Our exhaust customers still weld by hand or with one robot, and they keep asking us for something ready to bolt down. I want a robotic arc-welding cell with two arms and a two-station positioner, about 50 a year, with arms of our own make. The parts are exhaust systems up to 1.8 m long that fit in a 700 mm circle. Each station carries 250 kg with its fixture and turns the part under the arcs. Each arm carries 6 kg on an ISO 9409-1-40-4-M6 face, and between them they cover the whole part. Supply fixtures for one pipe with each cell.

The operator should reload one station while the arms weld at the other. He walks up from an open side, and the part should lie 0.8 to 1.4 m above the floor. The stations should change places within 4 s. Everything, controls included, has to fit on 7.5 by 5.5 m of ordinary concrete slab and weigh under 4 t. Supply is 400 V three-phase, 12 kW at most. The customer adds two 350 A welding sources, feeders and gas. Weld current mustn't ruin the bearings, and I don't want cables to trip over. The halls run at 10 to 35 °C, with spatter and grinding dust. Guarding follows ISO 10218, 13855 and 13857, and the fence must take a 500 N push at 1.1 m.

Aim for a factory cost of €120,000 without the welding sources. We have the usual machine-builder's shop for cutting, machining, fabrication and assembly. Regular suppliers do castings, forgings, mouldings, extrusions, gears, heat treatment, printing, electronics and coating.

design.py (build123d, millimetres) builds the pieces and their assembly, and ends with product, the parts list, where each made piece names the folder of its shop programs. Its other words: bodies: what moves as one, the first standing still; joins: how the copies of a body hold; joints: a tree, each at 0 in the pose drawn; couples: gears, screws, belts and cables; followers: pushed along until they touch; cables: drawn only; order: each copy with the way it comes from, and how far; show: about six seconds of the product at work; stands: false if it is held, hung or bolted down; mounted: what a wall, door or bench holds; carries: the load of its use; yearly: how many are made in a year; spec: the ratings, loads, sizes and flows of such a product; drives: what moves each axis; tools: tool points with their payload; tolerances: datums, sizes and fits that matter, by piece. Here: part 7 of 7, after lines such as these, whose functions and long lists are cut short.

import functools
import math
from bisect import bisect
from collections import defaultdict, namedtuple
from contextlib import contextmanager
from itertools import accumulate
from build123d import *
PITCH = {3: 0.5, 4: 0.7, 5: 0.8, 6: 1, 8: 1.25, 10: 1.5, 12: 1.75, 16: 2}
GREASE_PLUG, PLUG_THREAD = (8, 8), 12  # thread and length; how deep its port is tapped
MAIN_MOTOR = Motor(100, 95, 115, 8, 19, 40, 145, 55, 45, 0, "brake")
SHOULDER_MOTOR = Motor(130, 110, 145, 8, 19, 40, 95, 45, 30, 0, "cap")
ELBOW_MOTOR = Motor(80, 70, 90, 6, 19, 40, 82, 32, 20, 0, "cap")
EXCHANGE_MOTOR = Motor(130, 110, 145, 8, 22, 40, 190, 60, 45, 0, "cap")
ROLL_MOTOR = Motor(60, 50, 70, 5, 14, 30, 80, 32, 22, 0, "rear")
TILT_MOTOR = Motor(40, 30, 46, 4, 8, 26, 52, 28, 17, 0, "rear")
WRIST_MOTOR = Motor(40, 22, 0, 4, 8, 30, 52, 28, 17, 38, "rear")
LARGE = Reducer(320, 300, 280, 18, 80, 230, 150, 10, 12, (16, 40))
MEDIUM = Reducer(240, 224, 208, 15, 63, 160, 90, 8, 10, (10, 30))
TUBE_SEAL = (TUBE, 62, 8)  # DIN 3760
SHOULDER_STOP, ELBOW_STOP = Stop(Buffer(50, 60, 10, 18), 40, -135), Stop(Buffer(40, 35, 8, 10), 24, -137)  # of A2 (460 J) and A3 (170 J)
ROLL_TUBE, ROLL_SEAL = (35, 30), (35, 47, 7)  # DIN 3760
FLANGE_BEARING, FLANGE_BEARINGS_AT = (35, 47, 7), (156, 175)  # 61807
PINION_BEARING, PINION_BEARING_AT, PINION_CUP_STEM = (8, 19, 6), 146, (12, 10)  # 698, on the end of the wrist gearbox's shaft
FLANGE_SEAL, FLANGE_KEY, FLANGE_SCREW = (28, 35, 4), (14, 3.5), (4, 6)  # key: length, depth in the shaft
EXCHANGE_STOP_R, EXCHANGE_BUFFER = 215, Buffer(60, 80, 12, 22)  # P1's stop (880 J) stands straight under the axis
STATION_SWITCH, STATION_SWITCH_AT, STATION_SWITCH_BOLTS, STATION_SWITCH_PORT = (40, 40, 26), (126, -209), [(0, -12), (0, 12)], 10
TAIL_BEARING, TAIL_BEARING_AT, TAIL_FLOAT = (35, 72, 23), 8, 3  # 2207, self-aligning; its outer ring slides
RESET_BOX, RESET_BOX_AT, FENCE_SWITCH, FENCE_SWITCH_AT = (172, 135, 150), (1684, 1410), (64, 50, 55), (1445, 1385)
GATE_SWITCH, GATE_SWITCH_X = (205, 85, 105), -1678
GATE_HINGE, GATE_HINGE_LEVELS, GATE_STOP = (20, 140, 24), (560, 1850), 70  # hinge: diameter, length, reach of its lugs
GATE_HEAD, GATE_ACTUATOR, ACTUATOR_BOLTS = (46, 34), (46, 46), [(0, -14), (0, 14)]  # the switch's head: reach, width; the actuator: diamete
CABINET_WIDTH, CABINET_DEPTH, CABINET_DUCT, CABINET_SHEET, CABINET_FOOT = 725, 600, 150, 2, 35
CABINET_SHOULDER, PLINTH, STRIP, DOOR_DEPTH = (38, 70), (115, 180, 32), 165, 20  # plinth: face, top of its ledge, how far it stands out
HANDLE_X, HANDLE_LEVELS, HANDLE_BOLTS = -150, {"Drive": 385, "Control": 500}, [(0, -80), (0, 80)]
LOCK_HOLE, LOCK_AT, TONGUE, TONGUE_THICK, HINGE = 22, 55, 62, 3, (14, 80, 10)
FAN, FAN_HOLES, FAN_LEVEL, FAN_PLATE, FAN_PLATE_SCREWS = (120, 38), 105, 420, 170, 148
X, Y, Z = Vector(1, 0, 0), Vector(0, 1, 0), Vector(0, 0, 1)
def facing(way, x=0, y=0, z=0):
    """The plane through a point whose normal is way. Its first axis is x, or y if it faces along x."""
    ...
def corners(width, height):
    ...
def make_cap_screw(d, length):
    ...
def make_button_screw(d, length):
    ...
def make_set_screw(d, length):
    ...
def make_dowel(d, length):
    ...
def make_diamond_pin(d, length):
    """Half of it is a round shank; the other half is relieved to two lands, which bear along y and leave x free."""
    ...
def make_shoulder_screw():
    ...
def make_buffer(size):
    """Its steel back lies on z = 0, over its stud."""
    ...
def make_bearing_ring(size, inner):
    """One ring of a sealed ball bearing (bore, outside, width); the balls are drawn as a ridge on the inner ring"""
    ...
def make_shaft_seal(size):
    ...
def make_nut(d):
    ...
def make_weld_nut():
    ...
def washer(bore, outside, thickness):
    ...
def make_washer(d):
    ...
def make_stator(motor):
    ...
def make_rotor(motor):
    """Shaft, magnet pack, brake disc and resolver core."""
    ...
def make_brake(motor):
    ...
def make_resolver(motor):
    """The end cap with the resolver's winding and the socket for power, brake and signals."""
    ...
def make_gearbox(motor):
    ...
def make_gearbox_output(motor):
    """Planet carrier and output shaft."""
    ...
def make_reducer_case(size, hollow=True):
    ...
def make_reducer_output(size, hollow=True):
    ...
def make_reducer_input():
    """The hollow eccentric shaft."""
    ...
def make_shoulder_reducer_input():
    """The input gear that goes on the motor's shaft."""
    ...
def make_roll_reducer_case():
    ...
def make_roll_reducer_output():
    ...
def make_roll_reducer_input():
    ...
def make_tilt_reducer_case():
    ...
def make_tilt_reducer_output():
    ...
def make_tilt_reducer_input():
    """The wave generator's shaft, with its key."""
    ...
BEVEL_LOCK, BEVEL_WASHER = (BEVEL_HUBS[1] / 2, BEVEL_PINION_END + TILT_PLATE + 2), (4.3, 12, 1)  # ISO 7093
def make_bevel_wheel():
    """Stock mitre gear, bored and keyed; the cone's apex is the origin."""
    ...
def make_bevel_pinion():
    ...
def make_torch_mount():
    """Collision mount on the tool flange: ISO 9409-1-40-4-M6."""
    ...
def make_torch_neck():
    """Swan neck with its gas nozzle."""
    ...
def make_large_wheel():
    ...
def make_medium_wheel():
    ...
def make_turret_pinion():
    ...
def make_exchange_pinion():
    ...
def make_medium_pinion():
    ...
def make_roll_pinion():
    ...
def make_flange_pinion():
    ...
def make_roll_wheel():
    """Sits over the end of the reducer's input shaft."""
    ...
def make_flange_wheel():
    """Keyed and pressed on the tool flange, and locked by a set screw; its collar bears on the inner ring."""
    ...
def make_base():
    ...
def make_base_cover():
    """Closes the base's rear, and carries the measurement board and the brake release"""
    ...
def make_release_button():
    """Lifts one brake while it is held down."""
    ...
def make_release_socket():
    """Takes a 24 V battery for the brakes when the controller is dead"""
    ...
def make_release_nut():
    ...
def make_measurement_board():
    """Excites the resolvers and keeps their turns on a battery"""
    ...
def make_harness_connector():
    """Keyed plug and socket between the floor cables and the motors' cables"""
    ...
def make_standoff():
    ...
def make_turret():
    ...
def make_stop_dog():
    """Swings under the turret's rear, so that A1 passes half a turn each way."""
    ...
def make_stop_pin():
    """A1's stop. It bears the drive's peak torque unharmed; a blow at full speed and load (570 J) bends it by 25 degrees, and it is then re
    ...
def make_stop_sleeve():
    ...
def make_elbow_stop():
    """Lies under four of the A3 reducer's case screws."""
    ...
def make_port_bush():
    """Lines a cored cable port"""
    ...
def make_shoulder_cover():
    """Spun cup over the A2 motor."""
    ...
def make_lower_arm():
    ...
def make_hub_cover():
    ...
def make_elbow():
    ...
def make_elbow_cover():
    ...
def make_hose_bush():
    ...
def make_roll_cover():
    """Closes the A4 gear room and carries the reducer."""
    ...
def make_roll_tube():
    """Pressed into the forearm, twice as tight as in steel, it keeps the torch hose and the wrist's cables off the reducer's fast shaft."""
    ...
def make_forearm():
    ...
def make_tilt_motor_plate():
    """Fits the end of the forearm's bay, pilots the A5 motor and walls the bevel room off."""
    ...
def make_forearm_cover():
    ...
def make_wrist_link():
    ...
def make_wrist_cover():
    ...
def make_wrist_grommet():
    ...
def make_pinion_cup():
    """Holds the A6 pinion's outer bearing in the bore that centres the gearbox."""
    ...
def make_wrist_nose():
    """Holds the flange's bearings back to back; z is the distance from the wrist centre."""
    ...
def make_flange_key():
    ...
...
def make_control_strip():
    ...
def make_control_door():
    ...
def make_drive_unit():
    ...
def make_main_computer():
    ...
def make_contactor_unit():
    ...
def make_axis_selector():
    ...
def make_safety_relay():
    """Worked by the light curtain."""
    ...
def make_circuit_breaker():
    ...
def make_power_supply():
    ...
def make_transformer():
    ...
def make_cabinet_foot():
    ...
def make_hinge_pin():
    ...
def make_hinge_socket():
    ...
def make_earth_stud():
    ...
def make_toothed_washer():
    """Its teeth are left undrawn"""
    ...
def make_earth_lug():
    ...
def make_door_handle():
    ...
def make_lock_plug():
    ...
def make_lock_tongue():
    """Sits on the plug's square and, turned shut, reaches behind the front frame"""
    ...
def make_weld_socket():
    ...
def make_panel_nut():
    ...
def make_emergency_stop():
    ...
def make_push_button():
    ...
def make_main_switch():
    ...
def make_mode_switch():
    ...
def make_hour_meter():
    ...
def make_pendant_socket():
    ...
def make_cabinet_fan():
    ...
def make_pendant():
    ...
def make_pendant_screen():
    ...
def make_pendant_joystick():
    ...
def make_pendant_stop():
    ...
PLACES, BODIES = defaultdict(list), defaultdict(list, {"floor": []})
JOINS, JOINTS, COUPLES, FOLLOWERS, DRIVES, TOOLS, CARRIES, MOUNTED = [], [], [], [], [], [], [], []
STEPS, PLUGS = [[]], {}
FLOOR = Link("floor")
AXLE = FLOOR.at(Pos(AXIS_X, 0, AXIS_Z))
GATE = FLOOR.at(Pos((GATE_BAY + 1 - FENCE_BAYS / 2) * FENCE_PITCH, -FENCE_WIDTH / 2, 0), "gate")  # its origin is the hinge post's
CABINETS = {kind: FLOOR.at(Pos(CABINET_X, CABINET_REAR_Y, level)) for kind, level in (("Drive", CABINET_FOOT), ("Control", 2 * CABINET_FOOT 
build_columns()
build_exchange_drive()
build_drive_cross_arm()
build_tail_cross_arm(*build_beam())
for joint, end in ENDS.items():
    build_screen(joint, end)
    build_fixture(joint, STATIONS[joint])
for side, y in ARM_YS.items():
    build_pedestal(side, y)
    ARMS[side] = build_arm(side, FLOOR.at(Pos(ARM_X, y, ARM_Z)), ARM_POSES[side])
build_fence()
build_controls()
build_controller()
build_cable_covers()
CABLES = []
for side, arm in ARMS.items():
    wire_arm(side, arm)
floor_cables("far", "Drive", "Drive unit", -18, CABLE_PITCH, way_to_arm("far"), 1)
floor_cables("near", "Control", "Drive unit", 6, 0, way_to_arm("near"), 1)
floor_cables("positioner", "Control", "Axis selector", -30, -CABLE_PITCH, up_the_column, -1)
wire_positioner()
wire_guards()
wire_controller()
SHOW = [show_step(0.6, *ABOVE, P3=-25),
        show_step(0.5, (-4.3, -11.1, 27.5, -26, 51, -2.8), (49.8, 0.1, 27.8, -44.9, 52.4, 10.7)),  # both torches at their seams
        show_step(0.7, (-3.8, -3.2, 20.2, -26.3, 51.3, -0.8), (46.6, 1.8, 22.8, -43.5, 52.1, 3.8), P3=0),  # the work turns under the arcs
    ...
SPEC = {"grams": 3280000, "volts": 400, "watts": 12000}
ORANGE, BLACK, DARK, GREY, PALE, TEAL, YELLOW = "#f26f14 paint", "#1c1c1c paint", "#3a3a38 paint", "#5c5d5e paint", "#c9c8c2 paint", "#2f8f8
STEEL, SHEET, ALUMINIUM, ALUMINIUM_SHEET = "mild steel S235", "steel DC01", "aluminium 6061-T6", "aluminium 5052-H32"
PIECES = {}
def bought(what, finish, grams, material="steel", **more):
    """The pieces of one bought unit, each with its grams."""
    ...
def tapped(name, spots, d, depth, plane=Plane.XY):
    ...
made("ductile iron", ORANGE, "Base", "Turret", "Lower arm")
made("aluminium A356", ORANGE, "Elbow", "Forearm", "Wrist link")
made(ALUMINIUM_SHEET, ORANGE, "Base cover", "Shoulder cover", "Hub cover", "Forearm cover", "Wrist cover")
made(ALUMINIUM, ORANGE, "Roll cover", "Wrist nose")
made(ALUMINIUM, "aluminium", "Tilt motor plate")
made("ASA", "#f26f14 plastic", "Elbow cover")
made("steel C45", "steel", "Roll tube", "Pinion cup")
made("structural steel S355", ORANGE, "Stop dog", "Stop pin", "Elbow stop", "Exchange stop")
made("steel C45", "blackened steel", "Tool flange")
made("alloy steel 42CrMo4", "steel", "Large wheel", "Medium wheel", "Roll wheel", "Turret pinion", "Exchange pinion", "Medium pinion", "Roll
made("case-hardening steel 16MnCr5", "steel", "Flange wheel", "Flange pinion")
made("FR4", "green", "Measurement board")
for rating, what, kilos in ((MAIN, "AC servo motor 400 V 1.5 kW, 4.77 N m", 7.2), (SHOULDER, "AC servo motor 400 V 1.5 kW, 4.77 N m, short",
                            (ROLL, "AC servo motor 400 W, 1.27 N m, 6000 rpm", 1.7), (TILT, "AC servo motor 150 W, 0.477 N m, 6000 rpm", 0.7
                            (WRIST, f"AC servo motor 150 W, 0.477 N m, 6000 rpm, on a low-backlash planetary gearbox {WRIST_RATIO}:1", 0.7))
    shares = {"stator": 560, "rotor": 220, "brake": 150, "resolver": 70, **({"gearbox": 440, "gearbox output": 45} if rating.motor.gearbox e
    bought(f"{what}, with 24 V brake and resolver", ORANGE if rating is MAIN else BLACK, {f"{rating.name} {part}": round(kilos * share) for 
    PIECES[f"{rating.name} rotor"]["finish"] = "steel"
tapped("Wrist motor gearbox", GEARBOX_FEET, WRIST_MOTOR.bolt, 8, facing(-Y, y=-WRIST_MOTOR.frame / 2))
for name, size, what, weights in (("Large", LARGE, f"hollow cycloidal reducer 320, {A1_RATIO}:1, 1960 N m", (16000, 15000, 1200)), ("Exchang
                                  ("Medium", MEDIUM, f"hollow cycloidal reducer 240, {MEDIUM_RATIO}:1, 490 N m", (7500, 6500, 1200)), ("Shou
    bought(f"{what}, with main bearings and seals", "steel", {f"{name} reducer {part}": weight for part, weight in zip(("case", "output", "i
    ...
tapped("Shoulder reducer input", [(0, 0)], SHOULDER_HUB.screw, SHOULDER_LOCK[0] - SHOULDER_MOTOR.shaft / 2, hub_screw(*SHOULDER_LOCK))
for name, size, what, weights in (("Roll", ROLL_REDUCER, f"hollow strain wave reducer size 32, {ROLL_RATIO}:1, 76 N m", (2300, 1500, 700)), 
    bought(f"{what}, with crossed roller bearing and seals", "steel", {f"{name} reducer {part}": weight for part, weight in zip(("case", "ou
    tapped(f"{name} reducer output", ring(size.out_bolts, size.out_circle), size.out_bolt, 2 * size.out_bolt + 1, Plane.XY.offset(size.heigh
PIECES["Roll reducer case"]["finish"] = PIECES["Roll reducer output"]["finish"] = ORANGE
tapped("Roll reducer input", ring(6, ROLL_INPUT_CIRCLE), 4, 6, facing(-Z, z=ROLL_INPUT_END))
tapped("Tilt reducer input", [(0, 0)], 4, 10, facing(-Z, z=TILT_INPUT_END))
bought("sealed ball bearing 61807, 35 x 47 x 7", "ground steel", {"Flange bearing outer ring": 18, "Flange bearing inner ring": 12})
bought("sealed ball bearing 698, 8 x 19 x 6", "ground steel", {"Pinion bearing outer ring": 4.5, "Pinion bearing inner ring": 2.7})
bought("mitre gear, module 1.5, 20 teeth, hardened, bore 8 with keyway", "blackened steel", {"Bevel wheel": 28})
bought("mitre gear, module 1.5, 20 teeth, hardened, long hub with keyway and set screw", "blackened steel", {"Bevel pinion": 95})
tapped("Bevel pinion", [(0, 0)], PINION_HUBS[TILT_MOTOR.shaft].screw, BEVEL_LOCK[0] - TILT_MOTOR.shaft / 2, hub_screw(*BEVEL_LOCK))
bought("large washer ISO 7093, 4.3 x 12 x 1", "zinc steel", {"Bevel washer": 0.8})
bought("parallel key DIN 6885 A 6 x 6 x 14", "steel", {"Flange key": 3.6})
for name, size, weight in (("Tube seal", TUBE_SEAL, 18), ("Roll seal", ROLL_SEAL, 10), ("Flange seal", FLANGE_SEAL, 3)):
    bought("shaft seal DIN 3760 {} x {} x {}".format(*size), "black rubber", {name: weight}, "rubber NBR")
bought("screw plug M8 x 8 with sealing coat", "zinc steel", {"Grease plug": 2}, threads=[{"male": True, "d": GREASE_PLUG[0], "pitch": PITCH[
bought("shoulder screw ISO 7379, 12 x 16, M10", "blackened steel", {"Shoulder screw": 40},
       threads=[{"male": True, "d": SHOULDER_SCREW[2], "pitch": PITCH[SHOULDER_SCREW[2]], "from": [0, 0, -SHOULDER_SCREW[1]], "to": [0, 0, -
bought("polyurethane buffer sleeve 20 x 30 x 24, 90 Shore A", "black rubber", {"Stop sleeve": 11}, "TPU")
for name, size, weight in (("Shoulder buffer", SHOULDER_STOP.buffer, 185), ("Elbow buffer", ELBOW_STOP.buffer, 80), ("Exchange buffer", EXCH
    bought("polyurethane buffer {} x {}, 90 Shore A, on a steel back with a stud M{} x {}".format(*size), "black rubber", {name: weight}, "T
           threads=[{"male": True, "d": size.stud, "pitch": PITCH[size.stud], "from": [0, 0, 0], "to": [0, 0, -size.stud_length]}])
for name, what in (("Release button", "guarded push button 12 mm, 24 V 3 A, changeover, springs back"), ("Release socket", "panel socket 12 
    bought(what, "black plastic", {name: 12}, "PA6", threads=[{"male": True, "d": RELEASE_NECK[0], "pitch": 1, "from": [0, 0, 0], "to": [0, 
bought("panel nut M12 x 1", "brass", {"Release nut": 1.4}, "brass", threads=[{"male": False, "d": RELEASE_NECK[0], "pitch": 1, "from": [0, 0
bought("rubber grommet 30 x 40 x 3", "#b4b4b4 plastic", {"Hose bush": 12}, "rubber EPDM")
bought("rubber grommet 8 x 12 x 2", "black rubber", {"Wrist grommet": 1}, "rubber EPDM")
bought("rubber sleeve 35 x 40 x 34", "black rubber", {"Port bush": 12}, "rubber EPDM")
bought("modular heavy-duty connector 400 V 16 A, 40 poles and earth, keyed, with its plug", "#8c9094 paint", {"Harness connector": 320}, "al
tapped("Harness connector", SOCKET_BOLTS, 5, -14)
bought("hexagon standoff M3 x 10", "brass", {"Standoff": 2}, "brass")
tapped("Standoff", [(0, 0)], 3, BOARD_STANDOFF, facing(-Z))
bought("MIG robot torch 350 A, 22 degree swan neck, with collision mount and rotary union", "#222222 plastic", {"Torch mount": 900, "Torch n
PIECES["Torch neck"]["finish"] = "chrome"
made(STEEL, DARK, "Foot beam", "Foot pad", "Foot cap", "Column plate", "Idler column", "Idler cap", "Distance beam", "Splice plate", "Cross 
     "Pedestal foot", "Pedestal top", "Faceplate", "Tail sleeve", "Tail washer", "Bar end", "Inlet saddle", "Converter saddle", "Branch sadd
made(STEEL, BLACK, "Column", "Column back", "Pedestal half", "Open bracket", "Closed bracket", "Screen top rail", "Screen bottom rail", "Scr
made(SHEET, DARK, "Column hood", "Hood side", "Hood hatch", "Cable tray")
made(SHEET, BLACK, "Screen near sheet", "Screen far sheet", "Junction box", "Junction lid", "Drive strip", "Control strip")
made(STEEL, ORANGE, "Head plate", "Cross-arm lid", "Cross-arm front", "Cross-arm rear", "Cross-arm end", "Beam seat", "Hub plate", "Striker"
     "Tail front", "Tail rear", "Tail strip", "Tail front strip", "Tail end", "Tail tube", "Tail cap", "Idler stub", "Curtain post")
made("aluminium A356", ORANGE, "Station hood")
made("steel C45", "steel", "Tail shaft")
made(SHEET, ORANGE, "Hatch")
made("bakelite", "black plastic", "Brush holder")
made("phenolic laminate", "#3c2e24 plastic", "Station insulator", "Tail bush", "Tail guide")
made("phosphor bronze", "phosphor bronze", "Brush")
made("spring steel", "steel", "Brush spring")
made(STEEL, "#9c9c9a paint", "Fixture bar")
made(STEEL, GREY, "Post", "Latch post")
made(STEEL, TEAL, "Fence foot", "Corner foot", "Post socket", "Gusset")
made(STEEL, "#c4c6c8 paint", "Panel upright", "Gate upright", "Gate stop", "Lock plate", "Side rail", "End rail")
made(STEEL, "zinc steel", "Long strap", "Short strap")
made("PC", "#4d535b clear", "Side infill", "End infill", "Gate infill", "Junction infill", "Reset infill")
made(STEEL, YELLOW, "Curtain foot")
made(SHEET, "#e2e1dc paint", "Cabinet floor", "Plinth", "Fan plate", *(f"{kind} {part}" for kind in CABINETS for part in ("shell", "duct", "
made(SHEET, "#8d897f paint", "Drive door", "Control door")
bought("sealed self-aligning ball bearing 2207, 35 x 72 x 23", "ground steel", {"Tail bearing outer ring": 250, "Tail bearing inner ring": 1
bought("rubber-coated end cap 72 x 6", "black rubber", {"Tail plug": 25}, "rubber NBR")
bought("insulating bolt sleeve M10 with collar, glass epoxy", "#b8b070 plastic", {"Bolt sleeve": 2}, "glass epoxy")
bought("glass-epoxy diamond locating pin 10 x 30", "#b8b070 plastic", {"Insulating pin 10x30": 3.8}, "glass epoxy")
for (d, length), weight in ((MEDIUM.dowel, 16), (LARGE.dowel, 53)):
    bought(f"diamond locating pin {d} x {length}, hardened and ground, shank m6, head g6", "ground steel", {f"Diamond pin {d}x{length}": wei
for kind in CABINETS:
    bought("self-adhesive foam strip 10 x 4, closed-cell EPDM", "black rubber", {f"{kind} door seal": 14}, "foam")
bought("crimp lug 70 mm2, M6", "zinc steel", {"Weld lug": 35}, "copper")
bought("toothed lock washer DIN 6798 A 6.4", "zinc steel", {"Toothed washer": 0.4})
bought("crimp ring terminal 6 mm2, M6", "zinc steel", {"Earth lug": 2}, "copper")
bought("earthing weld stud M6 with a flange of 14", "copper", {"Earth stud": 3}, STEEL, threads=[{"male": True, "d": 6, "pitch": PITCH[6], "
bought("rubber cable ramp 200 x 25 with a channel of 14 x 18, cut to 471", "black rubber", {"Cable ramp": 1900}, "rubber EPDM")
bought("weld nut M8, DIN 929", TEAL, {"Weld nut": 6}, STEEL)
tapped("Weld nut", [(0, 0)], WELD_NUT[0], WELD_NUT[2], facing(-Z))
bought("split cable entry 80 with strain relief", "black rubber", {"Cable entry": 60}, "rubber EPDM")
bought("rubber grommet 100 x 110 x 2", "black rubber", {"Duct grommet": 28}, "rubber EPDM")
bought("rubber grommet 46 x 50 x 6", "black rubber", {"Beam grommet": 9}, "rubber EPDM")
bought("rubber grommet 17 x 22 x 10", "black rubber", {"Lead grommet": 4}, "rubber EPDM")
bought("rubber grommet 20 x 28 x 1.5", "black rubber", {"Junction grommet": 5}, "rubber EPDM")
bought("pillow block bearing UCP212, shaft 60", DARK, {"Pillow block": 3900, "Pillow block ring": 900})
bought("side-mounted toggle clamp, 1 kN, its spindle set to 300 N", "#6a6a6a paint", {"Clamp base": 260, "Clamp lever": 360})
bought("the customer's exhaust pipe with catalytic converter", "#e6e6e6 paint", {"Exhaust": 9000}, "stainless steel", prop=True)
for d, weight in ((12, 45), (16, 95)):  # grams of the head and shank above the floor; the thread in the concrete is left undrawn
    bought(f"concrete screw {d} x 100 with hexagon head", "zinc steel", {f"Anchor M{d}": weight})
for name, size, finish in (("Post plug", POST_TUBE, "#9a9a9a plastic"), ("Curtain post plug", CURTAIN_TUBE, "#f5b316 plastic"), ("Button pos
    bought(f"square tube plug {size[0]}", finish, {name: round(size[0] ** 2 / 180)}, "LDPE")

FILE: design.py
for name, what, finish, weight, bolts in (
        ("Light curtain", "safety light curtain 24 V, type 4, 720 mm field without blind ends, beams 20 apart", "#d8c416 paint", 1100, CURTAIN_BOLTS),
        ("Operator box", "control station 24 V with emergency stop and two buttons", "#d4d4d4 plastic", 1300, BUTTON_BOX_BOLTS),
        ("Reset box", "pre-reset station 24 V with palm button and two buttons", "#d4d4d4 plastic", 1200, box_bolts(RESET_BOX)),
        ("Fence switch", "safety sensor 24 V", "#d4d4d4 plastic", 160, box_bolts(FENCE_SWITCH)),
        ("Gate switch", "coded safety switch 24 V with guard locking, PL e", "#f4ea14 plastic", 1100, box_bolts(GATE_SWITCH)),
        ("Gate actuator", "coded actuator for a safety switch with guard locking", "#d4d4d4 plastic", 160, ACTUATOR_BOLTS),
        ("Station switch", "inductive safety sensor 24 V, 40 x 40, two channels, range 15", "#444444 plastic", 220, STATION_SWITCH_BOLTS),
        ("Door handle", "swing handle with lock", "black plastic", 190, HANDLE_BOLTS)):
    bought(what, finish, {name: weight}, "PA6")
    tapped(name, bolts, 5, -14)
bought(PIECES["Gate switch"]["bought"], "steel", {"Gate bolt": 100})
bought("mechanical escape release for a safety switch with guard locking", "#f4ea14 plastic", {"Escape release": 450}, "PA6")
bought("teach pendant 24 V with emergency stop and enabling switch", "#77787a plastic", {"Pendant": 1000}, "PC-ABS")
for name, unit, finish, weight in (("Escape knob", "Escape release", "#d8321c plastic", 30), ("Operator stop", "Operator box", "#d8321c plastic", 30), ("Operator button", "Operator box", "#2c8c3c plastic", 10), ("Reset mushroom", "Reset box", "#c8b010 plastic", 40),
                                   ("Reset button", "Reset box", "#9aa0a0 plastic", 10), ("Pendant screen", "Pendant", "#c4c6c6 plastic", 60), ("Pendant joystick", "Pendant", "black plastic", 50), ("Pendant stop", "Pendant", "#d8321c plastic", 30)):
    bought(PIECES[unit]["bought"], finish, {name: weight}, "PA6")
for name, what, finish in (("Emergency stop", "emergency stop 22 mm, two channels", "#d8321c plastic"), ("Push button", "lit push button 22 mm, 24 V", "#e4e4e4 plastic"), ("Main switch", "main switch 400 V 32 A, three poles", "#d8481c plastic"),
                           ("Mode switch", "key selector switch 22 mm", "#d4d4d4 plastic"), ("Hour meter", "hour meter 24 V, 48 x 48, for a 22 mm hole", "#8c9094 plastic"),
                           ("Pendant socket", "circular socket 22 mm with plug", "chrome"), ("Weld socket", "weld-current socket 50-70, 400 A", "black plastic"), ("Junction lock", "quarter-turn lock 22 mm", "#444444 plastic")):
    bought(what, finish, {name: 230 if name == "Main switch" else 45}, "PA6", threads=[{"male": True, "d": 22, "pitch": 1, "from": [0, 0, 0], "to": [0, 0, -24]}])
bought("panel nut M22 x 1", "black plastic", {"Panel nut": 4}, "PA6", threads=[{"male": False, "d": 22, "pitch": 1, "from": [0, 0, 0], "to": [0, 0, 8]}])
for name, what, weight in (("Drive unit", "servo drive unit 400 V, up to nine axes, 40 A peak an axis, with axis computer, brake chopper and 400 W brake resistor", 19000), ("Main computer", "robot control computer 24 V with safety board and safe axis, speed and space limits, PL d", 8000),
                           ("Contactor unit", "two motor contactors 400 V 32 A in series, with brake relay and fuses", 3500), ("Power supply", "enclosed power supply 24 V 20 A", 1600), ("Transformer", "three-phase transformer 400 V 6 kVA with thermal cut-out", 52000),
                           ("Axis selector", "axis selector: for each of three axes two contactors 400 V 25 A in series and a brake relay, 24 V coils", 2400),
                           ("Safety relay", "safety relay 24 V, PL e, two channels, monitored reset, eight force-guided contacts 6 A that open in 20 ms, on its bracket", 480),
                           ("Circuit breaker", "circuit breaker 400 V 16 A, three poles, curve D, on its bracket", 480)):
    bought(what, "#8c9094 paint", {name: weight})
bought("fan 120 mm 24 V 6 W", "black plastic", {"Cabinet fan": 280}, "PBT")
tapped("Cabinet fan", corners(FAN_HOLES, FAN_HOLES), 4, -12)
bought("machine foot 55 x 35 with an M8 stud above and an M8 insert below", "#444444 plastic", {"Cabinet foot": 110}, "PA6", threads=[{"male": True, "d": 8, "pitch": PITCH[8], "from": [0, 0, CABINET_FOOT + 12], "to": [0, 0, CABINET_FOOT]}])
tapped("Cabinet foot", [(0, 0)], 8, 20, facing(-Z))
for name, (across, length, _), finish, weights in (("Hinge", HINGE, PALE, (58, 36)), ("Gate hinge", GATE_HINGE, GREY, (215, 135))):
    for half, weight in zip(("pin", "socket"), weights):
        bought(f"{half} half of a weld-on lift-off hinge {across} x {length}", finish, {f"{name} {half}": weight}, STEEL)
bought(PIECES["Door handle"]["bought"], "black plastic", {"Lock plug": 45}, "zinc")
tapped("Lock plug", [(0, 0)], 5, 15.5, facing(-Z, z=0.5 - DOOR_DEPTH - TONGUE_THICK))
bought("lock tongue 55 with a square of 8", "zinc steel", {"Lock tongue": 28})
STANDARDS = {"Cap screw": "ISO4762", "Button screw": "ISO7380", "Set screw": "ISO4026", "Dowel": "ISO2338", "Tapping screw": "TAPPING", "Nut": "ISO4032", "Washer": "ISO7089"}
for name in PLACES:
    kind, _, size = name.rpartition(" ")
    if kind in STANDARDS:
        PIECES[name] = {"bought": f"{STANDARDS[kind]} {size}", **({"finish": "blackened steel"} if kind == "Cap screw" and not size.startswith("M16") else {})}


def copies(name, piece):
    return [place * piece for place in PLACES[name]]


if __name__ == "__main__":
    assembly = Compound(children=[
        *copies("Foot beam", make_foot_beam()),  # Foot beam
        *copies("Foot pad", make_foot_pad()),  # Foot pad
        *copies("Foot cap", make_foot_cap()),  # Foot cap
        *copies("Cable duct", make_cable_duct()),  # Cable duct
        *copies("Column plate", make_column_plate()),  # Column plate
        *copies("Column", make_column()),  # Column
        *copies("Column back", make_column_back()),  # Column back
        *copies("Idler column", make_idler_column()),  # Idler column
        *copies("Idler cap", make_idler_cap()),  # Idler cap
        *copies("Distance beam", make_distance_beam()),  # Distance beam
        *copies("Splice plate", make_splice_plate()),  # Splice plate
        *copies("Anchor M16", make_anchor(16)),  # Anchor M16
        *copies("Head plate", make_head_plate()),  # Head plate
        *copies("Tube seal", make_shaft_seal(TUBE_SEAL)),  # Tube seal
        *copies("Exchange reducer case", make_reducer_case(LARGE)),  # Exchange reducer case
        *copies("Exchange reducer output", make_reducer_output(LARGE)),  # Exchange reducer output
        *copies("Exchange reducer input", make_reducer_input()),  # Exchange reducer input
        *copies("Large wheel", make_large_wheel()),  # Large wheel
        *copies("Exchange stop", make_exchange_stop()),  # Exchange stop
        *copies("Exchange buffer", make_buffer(EXCHANGE_BUFFER)),  # Exchange buffer
        *copies("Station switch", make_station_switch()),  # Station switch
        *copies("Grease plug", make_set_screw(*GREASE_PLUG)),  # Grease plug
        *copies("Exchange motor stator", make_stator(EXCHANGE_MOTOR)),  # Exchange motor stator
        *copies("Exchange motor rotor", make_rotor(EXCHANGE_MOTOR)),  # Exchange motor rotor
        *copies("Exchange motor brake", make_brake(EXCHANGE_MOTOR)),  # Exchange motor brake
        *copies("Exchange motor resolver", make_resolver(EXCHANGE_MOTOR)),  # Exchange motor resolver
        *copies("Exchange pinion", make_exchange_pinion()),  # Exchange pinion
        *copies("Column hood", make_column_hood()),  # Column hood
        *copies("Hood side", make_hood_side()),  # Hood side
        *copies("Standoff", make_standoff()),  # Standoff
        *copies("Measurement board", make_measurement_board()),  # Measurement board
        *copies("Harness connector", make_harness_connector()),  # Harness connector
        *copies("Weld socket", make_weld_socket()),  # Weld socket
        *copies("Panel nut", make_panel_nut()),  # Panel nut
        *copies("Hood hatch", make_hood_hatch()),  # Hood hatch
        *copies("Cross-arm lid", make_cross_arm_lid()),  # Cross-arm lid
        *copies("Cross-arm front", make_cross_arm_front()),  # Cross-arm front
        *copies("Cross-arm rear", make_cross_arm_rear()),  # Cross-arm rear
        *copies("Cross-arm end", make_cross_arm_end()),  # Cross-arm end
        *copies("Beam seat", make_beam_seat()),  # Beam seat
        *copies("Hub plate", make_hub_plate()),  # Hub plate
        *copies("Striker", make_striker()),  # Striker
        *copies("Station ledge", make_station_ledge()),  # Station ledge
        *copies("Station case", make_station_case()),  # Station case
        *copies("Medium reducer case", make_reducer_case(MEDIUM)),  # Medium reducer case
        *copies("Medium reducer output", make_reducer_output(MEDIUM)),  # Medium reducer output
        *copies("Medium reducer input", make_reducer_input()),  # Medium reducer input
        *copies("Medium wheel", make_medium_wheel()),  # Medium wheel
        *copies("Insulating pin 10x30", make_diamond_pin(*MEDIUM.dowel)),  # Insulating pin 10x30
        *copies("Main motor stator", make_stator(MAIN_MOTOR)),  # Main motor stator
        *copies("Main motor rotor", make_rotor(MAIN_MOTOR)),  # Main motor rotor
        *copies("Main motor brake", make_brake(MAIN_MOTOR)),  # Main motor brake
        *copies("Main motor resolver", make_resolver(MAIN_MOTOR)),  # Main motor resolver
        *copies("Medium pinion", make_medium_pinion()),  # Medium pinion
        *copies("Station hood", make_station_hood()),  # Station hood
        *copies("Station insulator", make_station_insulator()),  # Station insulator
        *copies("Faceplate", make_faceplate()),  # Faceplate
        *copies("Bolt sleeve", make_bolt_sleeve()),  # Bolt sleeve
        *copies("Hatch", make_hatch()),  # Hatch
        *copies("Centre beam", make_centre_beam()),  # Centre beam
        *copies("Beam flange", make_beam_flange()),  # Beam flange
        *copies("Open bracket", make_open_bracket()),  # Open bracket
        *copies("Closed bracket", make_closed_bracket()),  # Closed bracket
        *copies("Beam shim", make_beam_shim()),  # Beam shim
        *copies("Tail front", make_tail_front()),  # Tail front
        *copies("Tail front strip", make_tail_front_strip()),  # Tail front strip
        *copies("Tail strip", make_tail_strip()),  # Tail strip
        *copies("Tail end", make_tail_end()),  # Tail end
        *copies("Tail rear", make_tail_rear()),  # Tail rear
        *copies("Tail tube", make_tail_tube()),  # Tail tube
        *copies("Tail cap", make_tail_cap()),  # Tail cap
        *copies("Idler stub", make_idler_stub()),  # Idler stub
        *copies("Tail sleeve", make_tail_sleeve()),  # Tail sleeve
        *copies("Tail bush", make_tail_bush()),  # Tail bush
        *copies("Tail guide", make_tail_guide()),  # Tail guide
        *copies("Tail shaft", make_tail_shaft()),  # Tail shaft
        *copies("Tail bearing outer ring", make_bearing_ring(TAIL_BEARING, inner=False)),  # Tail bearing outer ring
        *copies("Tail bearing inner ring", make_bearing_ring(TAIL_BEARING, inner=True)),  # Tail bearing inner ring
        *copies("Tail washer", make_tail_washer()),  # Tail washer
        *copies("Tail plug", make_tail_plug()),  # Tail plug
        *copies("Brush", make_brush()),  # Brush
        *copies("Brush spring", make_brush_spring()),  # Brush spring
        *copies("Brush holder", make_brush_holder()),  # Brush holder
        *copies("Weld lug", make_weld_lug()),  # Weld lug
        *copies("Lead grommet", make_lead_grommet()),  # Lead grommet
        *copies("Pillow block", make_pillow_block()),  # Pillow block
        *copies("Pillow block ring", make_pillow_block_ring()),  # Pillow block ring
        *copies("Screen bottom rail", make_screen_bottom_rail()),  # Screen bottom rail
        *copies("Screen upright", make_screen_upright()),  # Screen upright
        *copies("Screen top rail", make_screen_top_rail()),  # Screen top rail
        *copies("Screen near sheet", make_screen_near_sheet()),  # Screen near sheet
        *copies("Screen far sheet", make_screen_far_sheet()),  # Screen far sheet
        *copies("Brace", make_brace()),  # Brace
        *copies("Brace foot", make_brace_foot()),  # Brace foot
        *copies("Fixture bar", make_fixture_bar()),  # Fixture bar
        *copies("Bar end", make_bar_end()),  # Bar end
        *copies("Outlet saddle", make_outlet_saddle()),  # Outlet saddle
        *copies("Inlet saddle", make_inlet_saddle()),  # Inlet saddle
        *copies("Converter saddle", make_converter_saddle()),  # Converter saddle
        *copies("Branch saddle", make_branch_saddle()),  # Branch saddle
        *copies("Flange locator", make_flange_locator()),  # Flange locator
        *copies("Saddle tie", make_saddle_tie()),  # Saddle tie
        *copies("Saddle rib", make_saddle_rib()),  # Saddle rib
        *copies("Exhaust", make_exhaust()),  # Exhaust
        *copies("Clamp base", make_clamp_base()),  # Clamp base
        *copies("Clamp lever", make_clamp_lever()),  # Clamp lever
        *copies("Cross beam", make_cross_beam()),  # Cross beam
        *copies("Side beam", make_side_beam()),  # Side beam
        *copies("Frame pad", make_frame_pad()),  # Frame pad
        *copies("Frame cap", make_frame_cap()),  # Frame cap
        *copies("Deck", make_deck()),  # Deck
        *copies("Beam grommet", make_beam_grommet()),  # Beam grommet
        *copies("Pedestal foot", make_pedestal_foot()),  # Pedestal foot
        *copies("Pedestal half", make_pedestal_half()),  # Pedestal half
        *copies("Pedestal top", make_pedestal_top()),  # Pedestal top
        *copies("Turret", make_turret()),  # Turret
        *copies("Large reducer case", make_reducer_case(LARGE)),  # Large reducer case
        *copies("Large reducer output", make_reducer_output(LARGE)),  # Large reducer output
        *copies("Large reducer input", make_reducer_input()),  # Large reducer input
        *copies("Port bush", make_port_bush()),  # Port bush
        *copies("Stop dog", make_stop_dog()),  # Stop dog
        *copies("Shoulder screw", make_shoulder_screw()),  # Shoulder screw
        *copies("Base", make_base()),  # Base
        *copies("Stop pin", make_stop_pin()),  # Stop pin
        *copies("Stop sleeve", make_stop_sleeve()),  # Stop sleeve
        *copies("Turret pinion", make_turret_pinion()),  # Turret pinion
        *copies("Base cover", make_base_cover()),  # Base cover
        *copies("Release button", make_release_button()),  # Release button
        *copies("Release socket", make_release_socket()),  # Release socket
        *copies("Release nut", make_release_nut()),  # Release nut
        *copies("Shoulder reducer case", make_reducer_case(MEDIUM, hollow=False)),  # Shoulder reducer case
        *copies("Shoulder reducer output", make_reducer_output(MEDIUM, hollow=False)),  # Shoulder reducer output
        *copies("Shoulder motor stator", make_stator(SHOULDER_MOTOR)),  # Shoulder motor stator
        *copies("Shoulder motor rotor", make_rotor(SHOULDER_MOTOR)),  # Shoulder motor rotor
        *copies("Shoulder motor brake", make_brake(SHOULDER_MOTOR)),  # Shoulder motor brake
        *copies("Shoulder motor resolver", make_resolver(SHOULDER_MOTOR)),  # Shoulder motor resolver
        *copies("Shoulder reducer input", make_shoulder_reducer_input()),  # Shoulder reducer input
        *copies("Shoulder cover", make_shoulder_cover()),  # Shoulder cover
        *copies("Lower arm", make_lower_arm()),  # Lower arm
        *copies("Shoulder buffer", make_buffer(SHOULDER_STOP.buffer)),  # Shoulder buffer
        *copies("Elbow buffer", make_buffer(ELBOW_STOP.buffer)),  # Elbow buffer
        *copies("Hub cover", make_hub_cover()),  # Hub cover
        *copies("Elbow", make_elbow()),  # Elbow
        *copies("Elbow stop", make_elbow_stop()),  # Elbow stop
        *copies("Roll seal", make_shaft_seal(ROLL_SEAL)),  # Roll seal
        *copies("Roll cover", make_roll_cover()),  # Roll cover
        *copies("Roll reducer case", make_roll_reducer_case()),  # Roll reducer case
        *copies("Roll reducer output", make_roll_reducer_output()),  # Roll reducer output
        *copies("Roll reducer input", make_roll_reducer_input()),  # Roll reducer input
        *copies("Roll wheel", make_roll_wheel()),  # Roll wheel
        *copies("Forearm", make_forearm()),  # Forearm
        *copies("Tilt reducer case", make_tilt_reducer_case()),  # Tilt reducer case
        *copies("Tilt reducer output", make_tilt_reducer_output()),  # Tilt reducer output
        *copies("Tilt reducer input", make_tilt_reducer_input()),  # Tilt reducer input
        *copies("Bevel wheel", make_bevel_wheel()),  # Bevel wheel
        *copies("Bevel washer", washer(*BEVEL_WASHER)),  # Bevel washer
        *copies("Tilt motor plate", make_tilt_motor_plate()),  # Tilt motor plate
        *copies("Tilt motor stator", make_stator(TILT_MOTOR)),  # Tilt motor stator
        *copies("Tilt motor rotor", make_rotor(TILT_MOTOR)),  # Tilt motor rotor
        *copies("Tilt motor brake", make_brake(TILT_MOTOR)),  # Tilt motor brake
        *copies("Tilt motor resolver", make_resolver(TILT_MOTOR)),  # Tilt motor resolver
        *copies("Bevel pinion", make_bevel_pinion()),  # Bevel pinion
        *copies("Forearm cover", make_forearm_cover()),  # Forearm cover
        *copies("Wrist link", make_wrist_link()),  # Wrist link
        *copies("Wrist motor stator", make_stator(WRIST_MOTOR)),  # Wrist motor stator
        *copies("Wrist motor rotor", make_rotor(WRIST_MOTOR)),  # Wrist motor rotor
        *copies("Wrist motor brake", make_brake(WRIST_MOTOR)),  # Wrist motor brake

        *copies("Wrist motor resolver", make_resolver(WRIST_MOTOR)),  # Wrist motor resolver
        *copies("Wrist motor gearbox", make_gearbox(WRIST_MOTOR)),  # Wrist motor gearbox
        *copies("Wrist motor gearbox output", make_gearbox_output(WRIST_MOTOR)),  # Wrist motor gearbox output
        *copies("Flange pinion", make_flange_pinion()),  # Flange pinion
        *copies("Flange seal", make_shaft_seal(FLANGE_SEAL)),  # Flange seal
        *copies("Wrist nose", make_wrist_nose()),  # Wrist nose
        *copies("Flange bearing outer ring", make_bearing_ring(FLANGE_BEARING, inner=False)),  # Flange bearing outer ring
        *copies("Flange bearing inner ring", make_bearing_ring(FLANGE_BEARING, inner=True)),  # Flange bearing inner ring
        *copies("Pinion cup", make_pinion_cup()),  # Pinion cup
        *copies("Pinion bearing outer ring", make_bearing_ring(PINION_BEARING, inner=False)),  # Pinion bearing outer ring
        *copies("Pinion bearing inner ring", make_bearing_ring(PINION_BEARING, inner=True)),  # Pinion bearing inner ring
        *copies("Tool flange", make_tool_flange()),  # Tool flange
        *copies("Flange key", make_flange_key()),  # Flange key
        *copies("Flange wheel", make_flange_wheel()),  # Flange wheel
        *copies("Wrist cover", make_wrist_cover()),  # Wrist cover
        *copies("Wrist grommet", make_wrist_grommet()),  # Wrist grommet
        *copies("Roll tube", make_roll_tube()),  # Roll tube
        *copies("Roll motor stator", make_stator(ROLL_MOTOR)),  # Roll motor stator
        *copies("Roll motor rotor", make_rotor(ROLL_MOTOR)),  # Roll motor rotor
        *copies("Roll motor brake", make_brake(ROLL_MOTOR)),  # Roll motor brake
        *copies("Roll motor resolver", make_resolver(ROLL_MOTOR)),  # Roll motor resolver
        *copies("Roll pinion", make_roll_pinion()),  # Roll pinion
        *copies("Elbow motor stator", make_stator(ELBOW_MOTOR)),  # Elbow motor stator
        *copies("Elbow motor rotor", make_rotor(ELBOW_MOTOR)),  # Elbow motor rotor
        *copies("Elbow motor brake", make_brake(ELBOW_MOTOR)),  # Elbow motor brake
        *copies("Elbow motor resolver", make_resolver(ELBOW_MOTOR)),  # Elbow motor resolver
        *copies("Elbow cover", make_elbow_cover()),  # Elbow cover
        *copies("Hose bush", make_hose_bush()),  # Hose bush
        *copies("Torch mount", make_torch_mount()),  # Torch mount
        *copies("Torch neck", make_torch_neck()),  # Torch neck
        *copies("Post socket", make_post_socket()),  # Post socket
        *copies("Corner foot", make_corner_foot()),  # Corner foot
        *copies("Weld nut", make_weld_nut()),  # Weld nut
        *copies("Gusset", make_gusset()),  # Gusset
        *copies("Anchor M12", make_anchor(12)),  # Anchor M12
        *copies("Post", make_post()),  # Post
        *copies("Post plug", make_post_plug()),  # Post plug
        *copies("Fence foot", make_fence_foot()),  # Fence foot
        *copies("Latch post", make_latch_post()),  # Latch post
        *copies("Gate hinge pin", make_gate_hinge_pin()),  # Gate hinge pin
        *copies("Short strap", make_short_strap()),  # Short strap
        *copies("Long strap", make_long_strap()),  # Long strap
        *copies("Panel upright", make_panel_upright()),  # Panel upright
        *copies("Side rail", make_side_rail()),  # Side rail
        *copies("Side infill", make_side_infill()),  # Side infill
        *copies("Junction infill", make_junction_infill()),  # Junction infill
        *copies("Reset infill", make_reset_infill()),  # Reset infill
        *copies("End rail", make_end_rail()),  # End rail
        *copies("End infill", make_end_infill()),  # End infill
        *copies("Gate upright", make_gate_upright()),  # Gate upright
        *copies("Gate stop", make_gate_stop()),  # Gate stop
        *copies("Gate hinge socket", make_gate_hinge_socket()),  # Gate hinge socket
        *copies("Lock plate", make_lock_plate()),  # Lock plate
        *copies("Gate infill", make_gate_infill()),  # Gate infill
        *copies("Gate actuator", make_gate_actuator()),  # Gate actuator
        *copies("Gate switch", make_gate_switch()),  # Gate switch
        *copies("Gate bolt", make_gate_bolt()),  # Gate bolt
        *copies("Escape release", make_escape_release()),  # Escape release
        *copies("Escape knob", make_escape_knob()),  # Escape knob
        *copies("Reset box", make_reset_box()),  # Reset box
        *copies("Reset mushroom", make_reset_mushroom()),  # Reset mushroom
        *copies("Reset button", make_reset_button()),  # Reset button
        *copies("Fence switch", make_fence_switch()),  # Fence switch
        *copies("Junction box", make_junction_box()),  # Junction box
        *copies("Junction lid", make_junction_lid()),  # Junction lid
        *copies("Junction lock", make_junction_lock()),  # Junction lock
        *copies("Junction grommet", make_junction_grommet()),  # Junction grommet
        *copies("Cable tray", make_cable_tray()),  # Cable tray
        *copies("Cable bridge", make_cable_bridge()),  # Cable bridge
        *copies("Cable ramp", make_cable_ramp()),  # Cable ramp
        *copies("Curtain foot", make_curtain_foot()),  # Curtain foot
        *copies("Curtain post", make_curtain_post()),  # Curtain post
        *copies("Curtain post plug", make_curtain_post_plug()),  # Curtain post plug
        *copies("Light curtain", make_light_curtain()),  # Light curtain
        *copies("Button foot", make_button_foot()),  # Button foot
        *copies("Button post", make_button_post()),  # Button post
        *copies("Button post plug", make_button_post_plug()),  # Button post plug
        *copies("Operator box", make_operator_box()),  # Operator box
        *copies("Operator stop", make_operator_stop()),  # Operator stop
        *copies("Operator button", make_operator_button()),  # Operator button
        *copies("Cabinet floor", make_cabinet_floor()),  # Cabinet floor
        *copies("Earth stud", make_earth_stud()),  # Earth stud
        *copies("Drive partition", make_drive_partition()),  # Drive partition
        *copies("Drive shell", make_drive_shell()),  # Drive shell
        *copies("Drive duct", make_drive_duct()),  # Drive duct
        *copies("Drive frame", make_drive_frame()),  # Drive frame
        *copies("Plinth", make_plinth()),  # Plinth
        *copies("Drive strip", make_drive_strip()),  # Drive strip
        *copies("Hinge pin", make_hinge_pin()),  # Hinge pin
        *copies("Cabinet foot", make_cabinet_foot()),  # Cabinet foot
        *copies("Earth lug", make_earth_lug()),  # Earth lug
        *copies("Toothed washer", make_toothed_washer()),  # Toothed washer
        *copies("Cable entry", make_cable_entry()),  # Cable entry
        *copies("Duct grommet", make_duct_grommet()),  # Duct grommet
        *copies("Fan plate", make_fan_plate()),  # Fan plate
        *copies("Cabinet fan", make_cabinet_fan()),  # Cabinet fan
        *copies("Transformer", make_transformer()),  # Transformer
        *copies("Drive unit", make_drive_unit()),  # Drive unit
        *copies("Power supply", make_power_supply()),  # Power supply
        *copies("Circuit breaker", make_circuit_breaker()),  # Circuit breaker
        *copies("Contactor unit", make_contactor_unit()),  # Contactor unit
        *copies("Main switch", make_main_switch()),  # Main switch
        *copies("Push button", make_push_button()),  # Push button
        *copies("Hour meter", make_hour_meter()),  # Hour meter
        *copies("Drive door seal", make_drive_door_seal()),  # Drive door seal
        *copies("Control partition", make_control_partition()),  # Control partition
        *copies("Control shell", make_control_shell()),  # Control shell
        *copies("Control duct", make_control_duct()),  # Control duct
        *copies("Control frame", make_control_frame()),  # Control frame
        *copies("Control strip", make_control_strip()),  # Control strip
        *copies("Main computer", make_main_computer()),  # Main computer
        *copies("Axis selector", make_axis_selector()),  # Axis selector
        *copies("Safety relay", make_safety_relay()),  # Safety relay
        *copies("Emergency stop", make_emergency_stop()),  # Emergency stop
        *copies("Mode switch", make_mode_switch()),  # Mode switch
        *copies("Pendant socket", make_pendant_socket()),  # Pendant socket
        *copies("Control door seal", make_control_door_seal()),  # Control door seal
        *copies("Drive door", make_drive_door()),  # Drive door
        *copies("Hinge socket", make_hinge_socket()),  # Hinge socket
        *copies("Door handle", make_door_handle()),  # Door handle
        *copies("Lock plug", make_lock_plug()),  # Lock plug
        *copies("Lock tongue", make_lock_tongue()),  # Lock tongue
        *copies("Control door", make_control_door()),  # Control door
        *copies("Pendant", make_pendant()),  # Pendant
        *copies("Pendant screen", make_pendant_screen()),  # Pendant screen
        *copies("Pendant joystick", make_pendant_joystick()),  # Pendant joystick
        *copies("Pendant stop", make_pendant_stop()),  # Pendant stop
        *copies("Button screw M3x6", make_button_screw(3, 6)),  # Button screw M3x6
        *copies("Button screw M3x8", make_button_screw(3, 8)),  # Button screw M3x8
        *copies("Button screw M4x8", make_button_screw(4, 8)),  # Button screw M4x8
        *copies("Button screw M4x10", make_button_screw(4, 10)),  # Button screw M4x10
        *copies("Button screw M4x12", make_button_screw(4, 12)),  # Button screw M4x12
        *copies("Button screw M5x10", make_button_screw(5, 10)),  # Button screw M5x10
        *copies("Button screw M5x12", make_button_screw(5, 12)),  # Button screw M5x12
        *copies("Button screw M5x16", make_button_screw(5, 16)),  # Button screw M5x16
        *copies("Button screw M6x8", make_button_screw(6, 8)),  # Button screw M6x8
        *copies("Button screw M6x12", make_button_screw(6, 12)),  # Button screw M6x12
        *copies("Button screw M8x20", make_button_screw(8, 20)),  # Button screw M8x20
        *copies("Cap screw M3x16", make_cap_screw(3, 16)),  # Cap screw M3x16
        *copies("Cap screw M4x10", make_cap_screw(4, 10)),  # Cap screw M4x10
        *copies("Cap screw M4x16", make_cap_screw(4, 16)),  # Cap screw M4x16
        *copies("Cap screw M4x30", make_cap_screw(4, 30)),  # Cap screw M4x30
        *copies("Cap screw M5x12", make_cap_screw(5, 12)),  # Cap screw M5x12
        *copies("Cap screw M5x14", make_cap_screw(5, 14)),  # Cap screw M5x14
        *copies("Cap screw M5x20", make_cap_screw(5, 20)),  # Cap screw M5x20
        *copies("Cap screw M5x25", make_cap_screw(5, 25)),  # Cap screw M5x25
        *copies("Cap screw M5x35", make_cap_screw(5, 35)),  # Cap screw M5x35
        *copies("Cap screw M5x55", make_cap_screw(5, 55)),  # Cap screw M5x55
        *copies("Cap screw M5x60", make_cap_screw(5, 60)),  # Cap screw M5x60
        *copies("Cap screw M5x80", make_cap_screw(5, 80)),  # Cap screw M5x80
        *copies("Cap screw M6x12", make_cap_screw(6, 12)),  # Cap screw M6x12
        *copies("Cap screw M6x20", make_cap_screw(6, 20)),  # Cap screw M6x20
        *copies("Cap screw M8x16", make_cap_screw(8, 16)),  # Cap screw M8x16
        *copies("Cap screw M8x20", make_cap_screw(8, 20)),  # Cap screw M8x20
        *copies("Cap screw M8x25", make_cap_screw(8, 25)),  # Cap screw M8x25
        *copies("Cap screw M8x30", make_cap_screw(8, 30)),  # Cap screw M8x30
        *copies("Cap screw M8x70", make_cap_screw(8, 70)),  # Cap screw M8x70
        *copies("Cap screw M10x20", make_cap_screw(10, 20)),  # Cap screw M10x20
        *copies("Cap screw M10x30", make_cap_screw(10, 30)),  # Cap screw M10x30
        *copies("Cap screw M10x35", make_cap_screw(10, 35)),  # Cap screw M10x35
        *copies("Cap screw M10x65", make_cap_screw(10, 65)),  # Cap screw M10x65
        *copies("Cap screw M12x35", make_cap_screw(12, 35)),  # Cap screw M12x35
        *copies("Cap screw M12x40", make_cap_screw(12, 40)),  # Cap screw M12x40
        *copies("Cap screw M12x65", make_cap_screw(12, 65)),  # Cap screw M12x65
        *copies("Cap screw M16x50", make_cap_screw(16, 50)),  # Cap screw M16x50
        *copies("Cap screw M16x55", make_cap_screw(16, 55)),  # Cap screw M16x55
        *copies("Cap screw M16x75", make_cap_screw(16, 75)),  # Cap screw M16x75
        *copies("Diamond pin 10x30", make_diamond_pin(*MEDIUM.dowel)),  # Diamond pin 10x30
        *copies("Diamond pin 16x40", make_diamond_pin(*LARGE.dowel)),  # Diamond pin 16x40
        *copies("Dowel 6x12", make_dowel(6, 12)),  # Dowel 6x12
        *copies("Dowel 6x24", make_dowel(6, 24)),  # Dowel 6x24
        *copies("Dowel 10x30", make_dowel(10, 30)),  # Dowel 10x30
        *copies("Dowel 12x30", make_dowel(12, 30)),  # Dowel 12x30
        *copies("Dowel 16x40", make_dowel(16, 40)),  # Dowel 16x40
        *copies("Dowel 16x50", make_dowel(16, 50)),  # Dowel 16x50
        *copies("Dowel 25x60", make_dowel(25, 60)),  # Dowel 25x60
        *copies("Nut M6", make_nut(6)),  # Nut M6
        *copies("Nut M10", make_nut(10)),  # Nut M10
        *copies("Set screw M3x3", make_set_screw(3, 3)),  # Set screw M3x3
        *copies("Set screw M4x6", make_set_screw(4, 6)),  # Set screw M4x6
        *copies("Set screw M5x8", make_set_screw(5, 8)),  # Set screw M5x8
        *copies("Set screw M5x10", make_set_screw(5, 10)),  # Set screw M5x10
        *copies("Set screw M8x12", make_set_screw(8, 12)),  # Set screw M8x12
        *copies("Tapping screw 4.8x13", make_tapping_screw(4.8, 13)),  # Tapping screw 4.8x13
        *copies("Tapping screw 6.3x16", make_tapping_screw(6.3, 16)),  # Tapping screw 6.3x16
        *copies("Washer M10", make_washer(10)),  # Washer M10
        *copies("Washer M16", make_washer(16)),  # Washer M16
    ])

product = {
    "name": "Robotic arc-welding cell with two arms and a two-station positioner",
    "yearly": 50,
    "pieces": {name: PIECES[name] for name in PLACES},
    "bodies": dict(BODIES),
    # Screws on the arms and the rotor are set with threadlocker. The gear rooms are packed with grease, and their joint faces
    # take an anaerobic sealant; none of these is drawn
    "joins": JOINS,
    "joints": JOINTS,
    "couples": COUPLES,
    "followers": FOLLOWERS,
    "drives": DRIVES,
    "tools": TOOLS,
    "carries": CARRIES,
    # Each of these pairs is set true and screwed together, reamed through the first piece into the second, marked as a pair, parted and cleaned before its pins go in.
    "tolerances": {"together": [["Head plate", "Column"], ["Exchange stop", "Head plate"], ["Roll cover", "Elbow"], ["Station insulator", "Faceplate"]]},
    # Supply: 400 V three-phase to each cabinet's main switch, then breaker (16 A), transformer (6 kVA), two contactors in series and drive unit (40 A peak an axis).
    # The transformer's core and the drive unit's heat sink with its brake resistor lie in the fan's duct; the sealed front of a cabinet has to shed 150 W at most.
    # Earth: from the mains cable to a stud on the cabinet's floor, from a second stud to the door, and by a core of each power cable to the units, the connectors and the motors; the studs are masked from the powder.
    # 24 V, 20 A from each cabinet's power supply, by a two-core lead each and ahead of the contactors: drive unit (axis computer, boards), contactor unit and fan; in the upper one also the axis selector, the safety relay (curtain's receiver) and the computer (curtain's sender, switches, buttons).
    # Brakes (0.5 to 1 A each): an arm's six are fed through its contactor unit's brake relay, whose lead joins the floor cable at the drive unit's terminals; those of P1 to P3 through the axis selector's three relays.
    # Brake release (ISO 10218-1): each brake of an arm passes a changeover button on the base. At rest it lies on the relay's core; held down, on the standing 24 V of the floor cable or of a battery at the socket beside it, joined by diodes.
    # The lower cabinet drives the far arm; the upper one the near arm and, through the axis selector, P1 to P3. Two floor cables (12 x 1 mm2 each to an arm; to the positioner 7 x 2.5 mm2 for P1 and 12 x 1 mm2 for P2 and P3) run inside the beams to each harness connector,
    # and from there one hybrid cable (phases, brake, resolver) reaches each motor. The resolvers go on to the measurement board (24 V, 0.15 A), and that by RS-485 to the drive unit; with the supply off, the board pulses them from its cell.
    # Stop buttons, gate switch and both station switches reach the computer's safety board in two channels. The light curtain's two outputs work the safety relay, by the receiver's own cable.
    # The board's two stop channels pass that relay, and are the only feed of the contactors' and brake relays' coils: two contacts each for the upper contactor unit, the axis selector, the lower contactor unit (by the stop cable) and the welding sources' enable inputs (by their stop lead).
    # The loading bay is open to the arms past both ends of the glare screen, so the cell is one zone: the curtain, a stop button or the open gate cuts both arms, P1 to P3, both arcs and the wire feed, and all brakes close.
    # Safe space limits (ISO 10218-1): the board checks the resolvers' angles against the commanded ones, and opens both stop channels in time to halt arm and torch 100 inside the fence. It also opens them if P1 passes 60 degrees a second.
    # Nothing mutes the curtain; the station switches only choose the program. The board resets the relay after the pre-reset and then the button outside, with the field clear and every contactor's mirror contact closed.
    # Each torch's collision switch reports by two cores of its hose and a lead to the arm's measurement board. The computer starts arc, gas and wire by the field bus.
    # Weld current (2 x 350 A) comes from the site's sources through the torch hoses. It returns through saddles, bar, faceplate and tail shaft, whose contact faces are
    # masked from the paint, then by two brushes (28 A/cm2) and two leads (70 mm2 each) to the weld sockets. Each station is insulated from the rotor at both ends, so none of it passes a bearing.
    # The ties that hold the cables along their ways are left undrawn
    "cables": CABLES,
    "order": STEPS[0],
    "show": SHOW,
    "stands": False,
    "mounted": MOUNTED,  # the pads are levelled on shims, which are left undrawn
    "spec": SPEC,
}
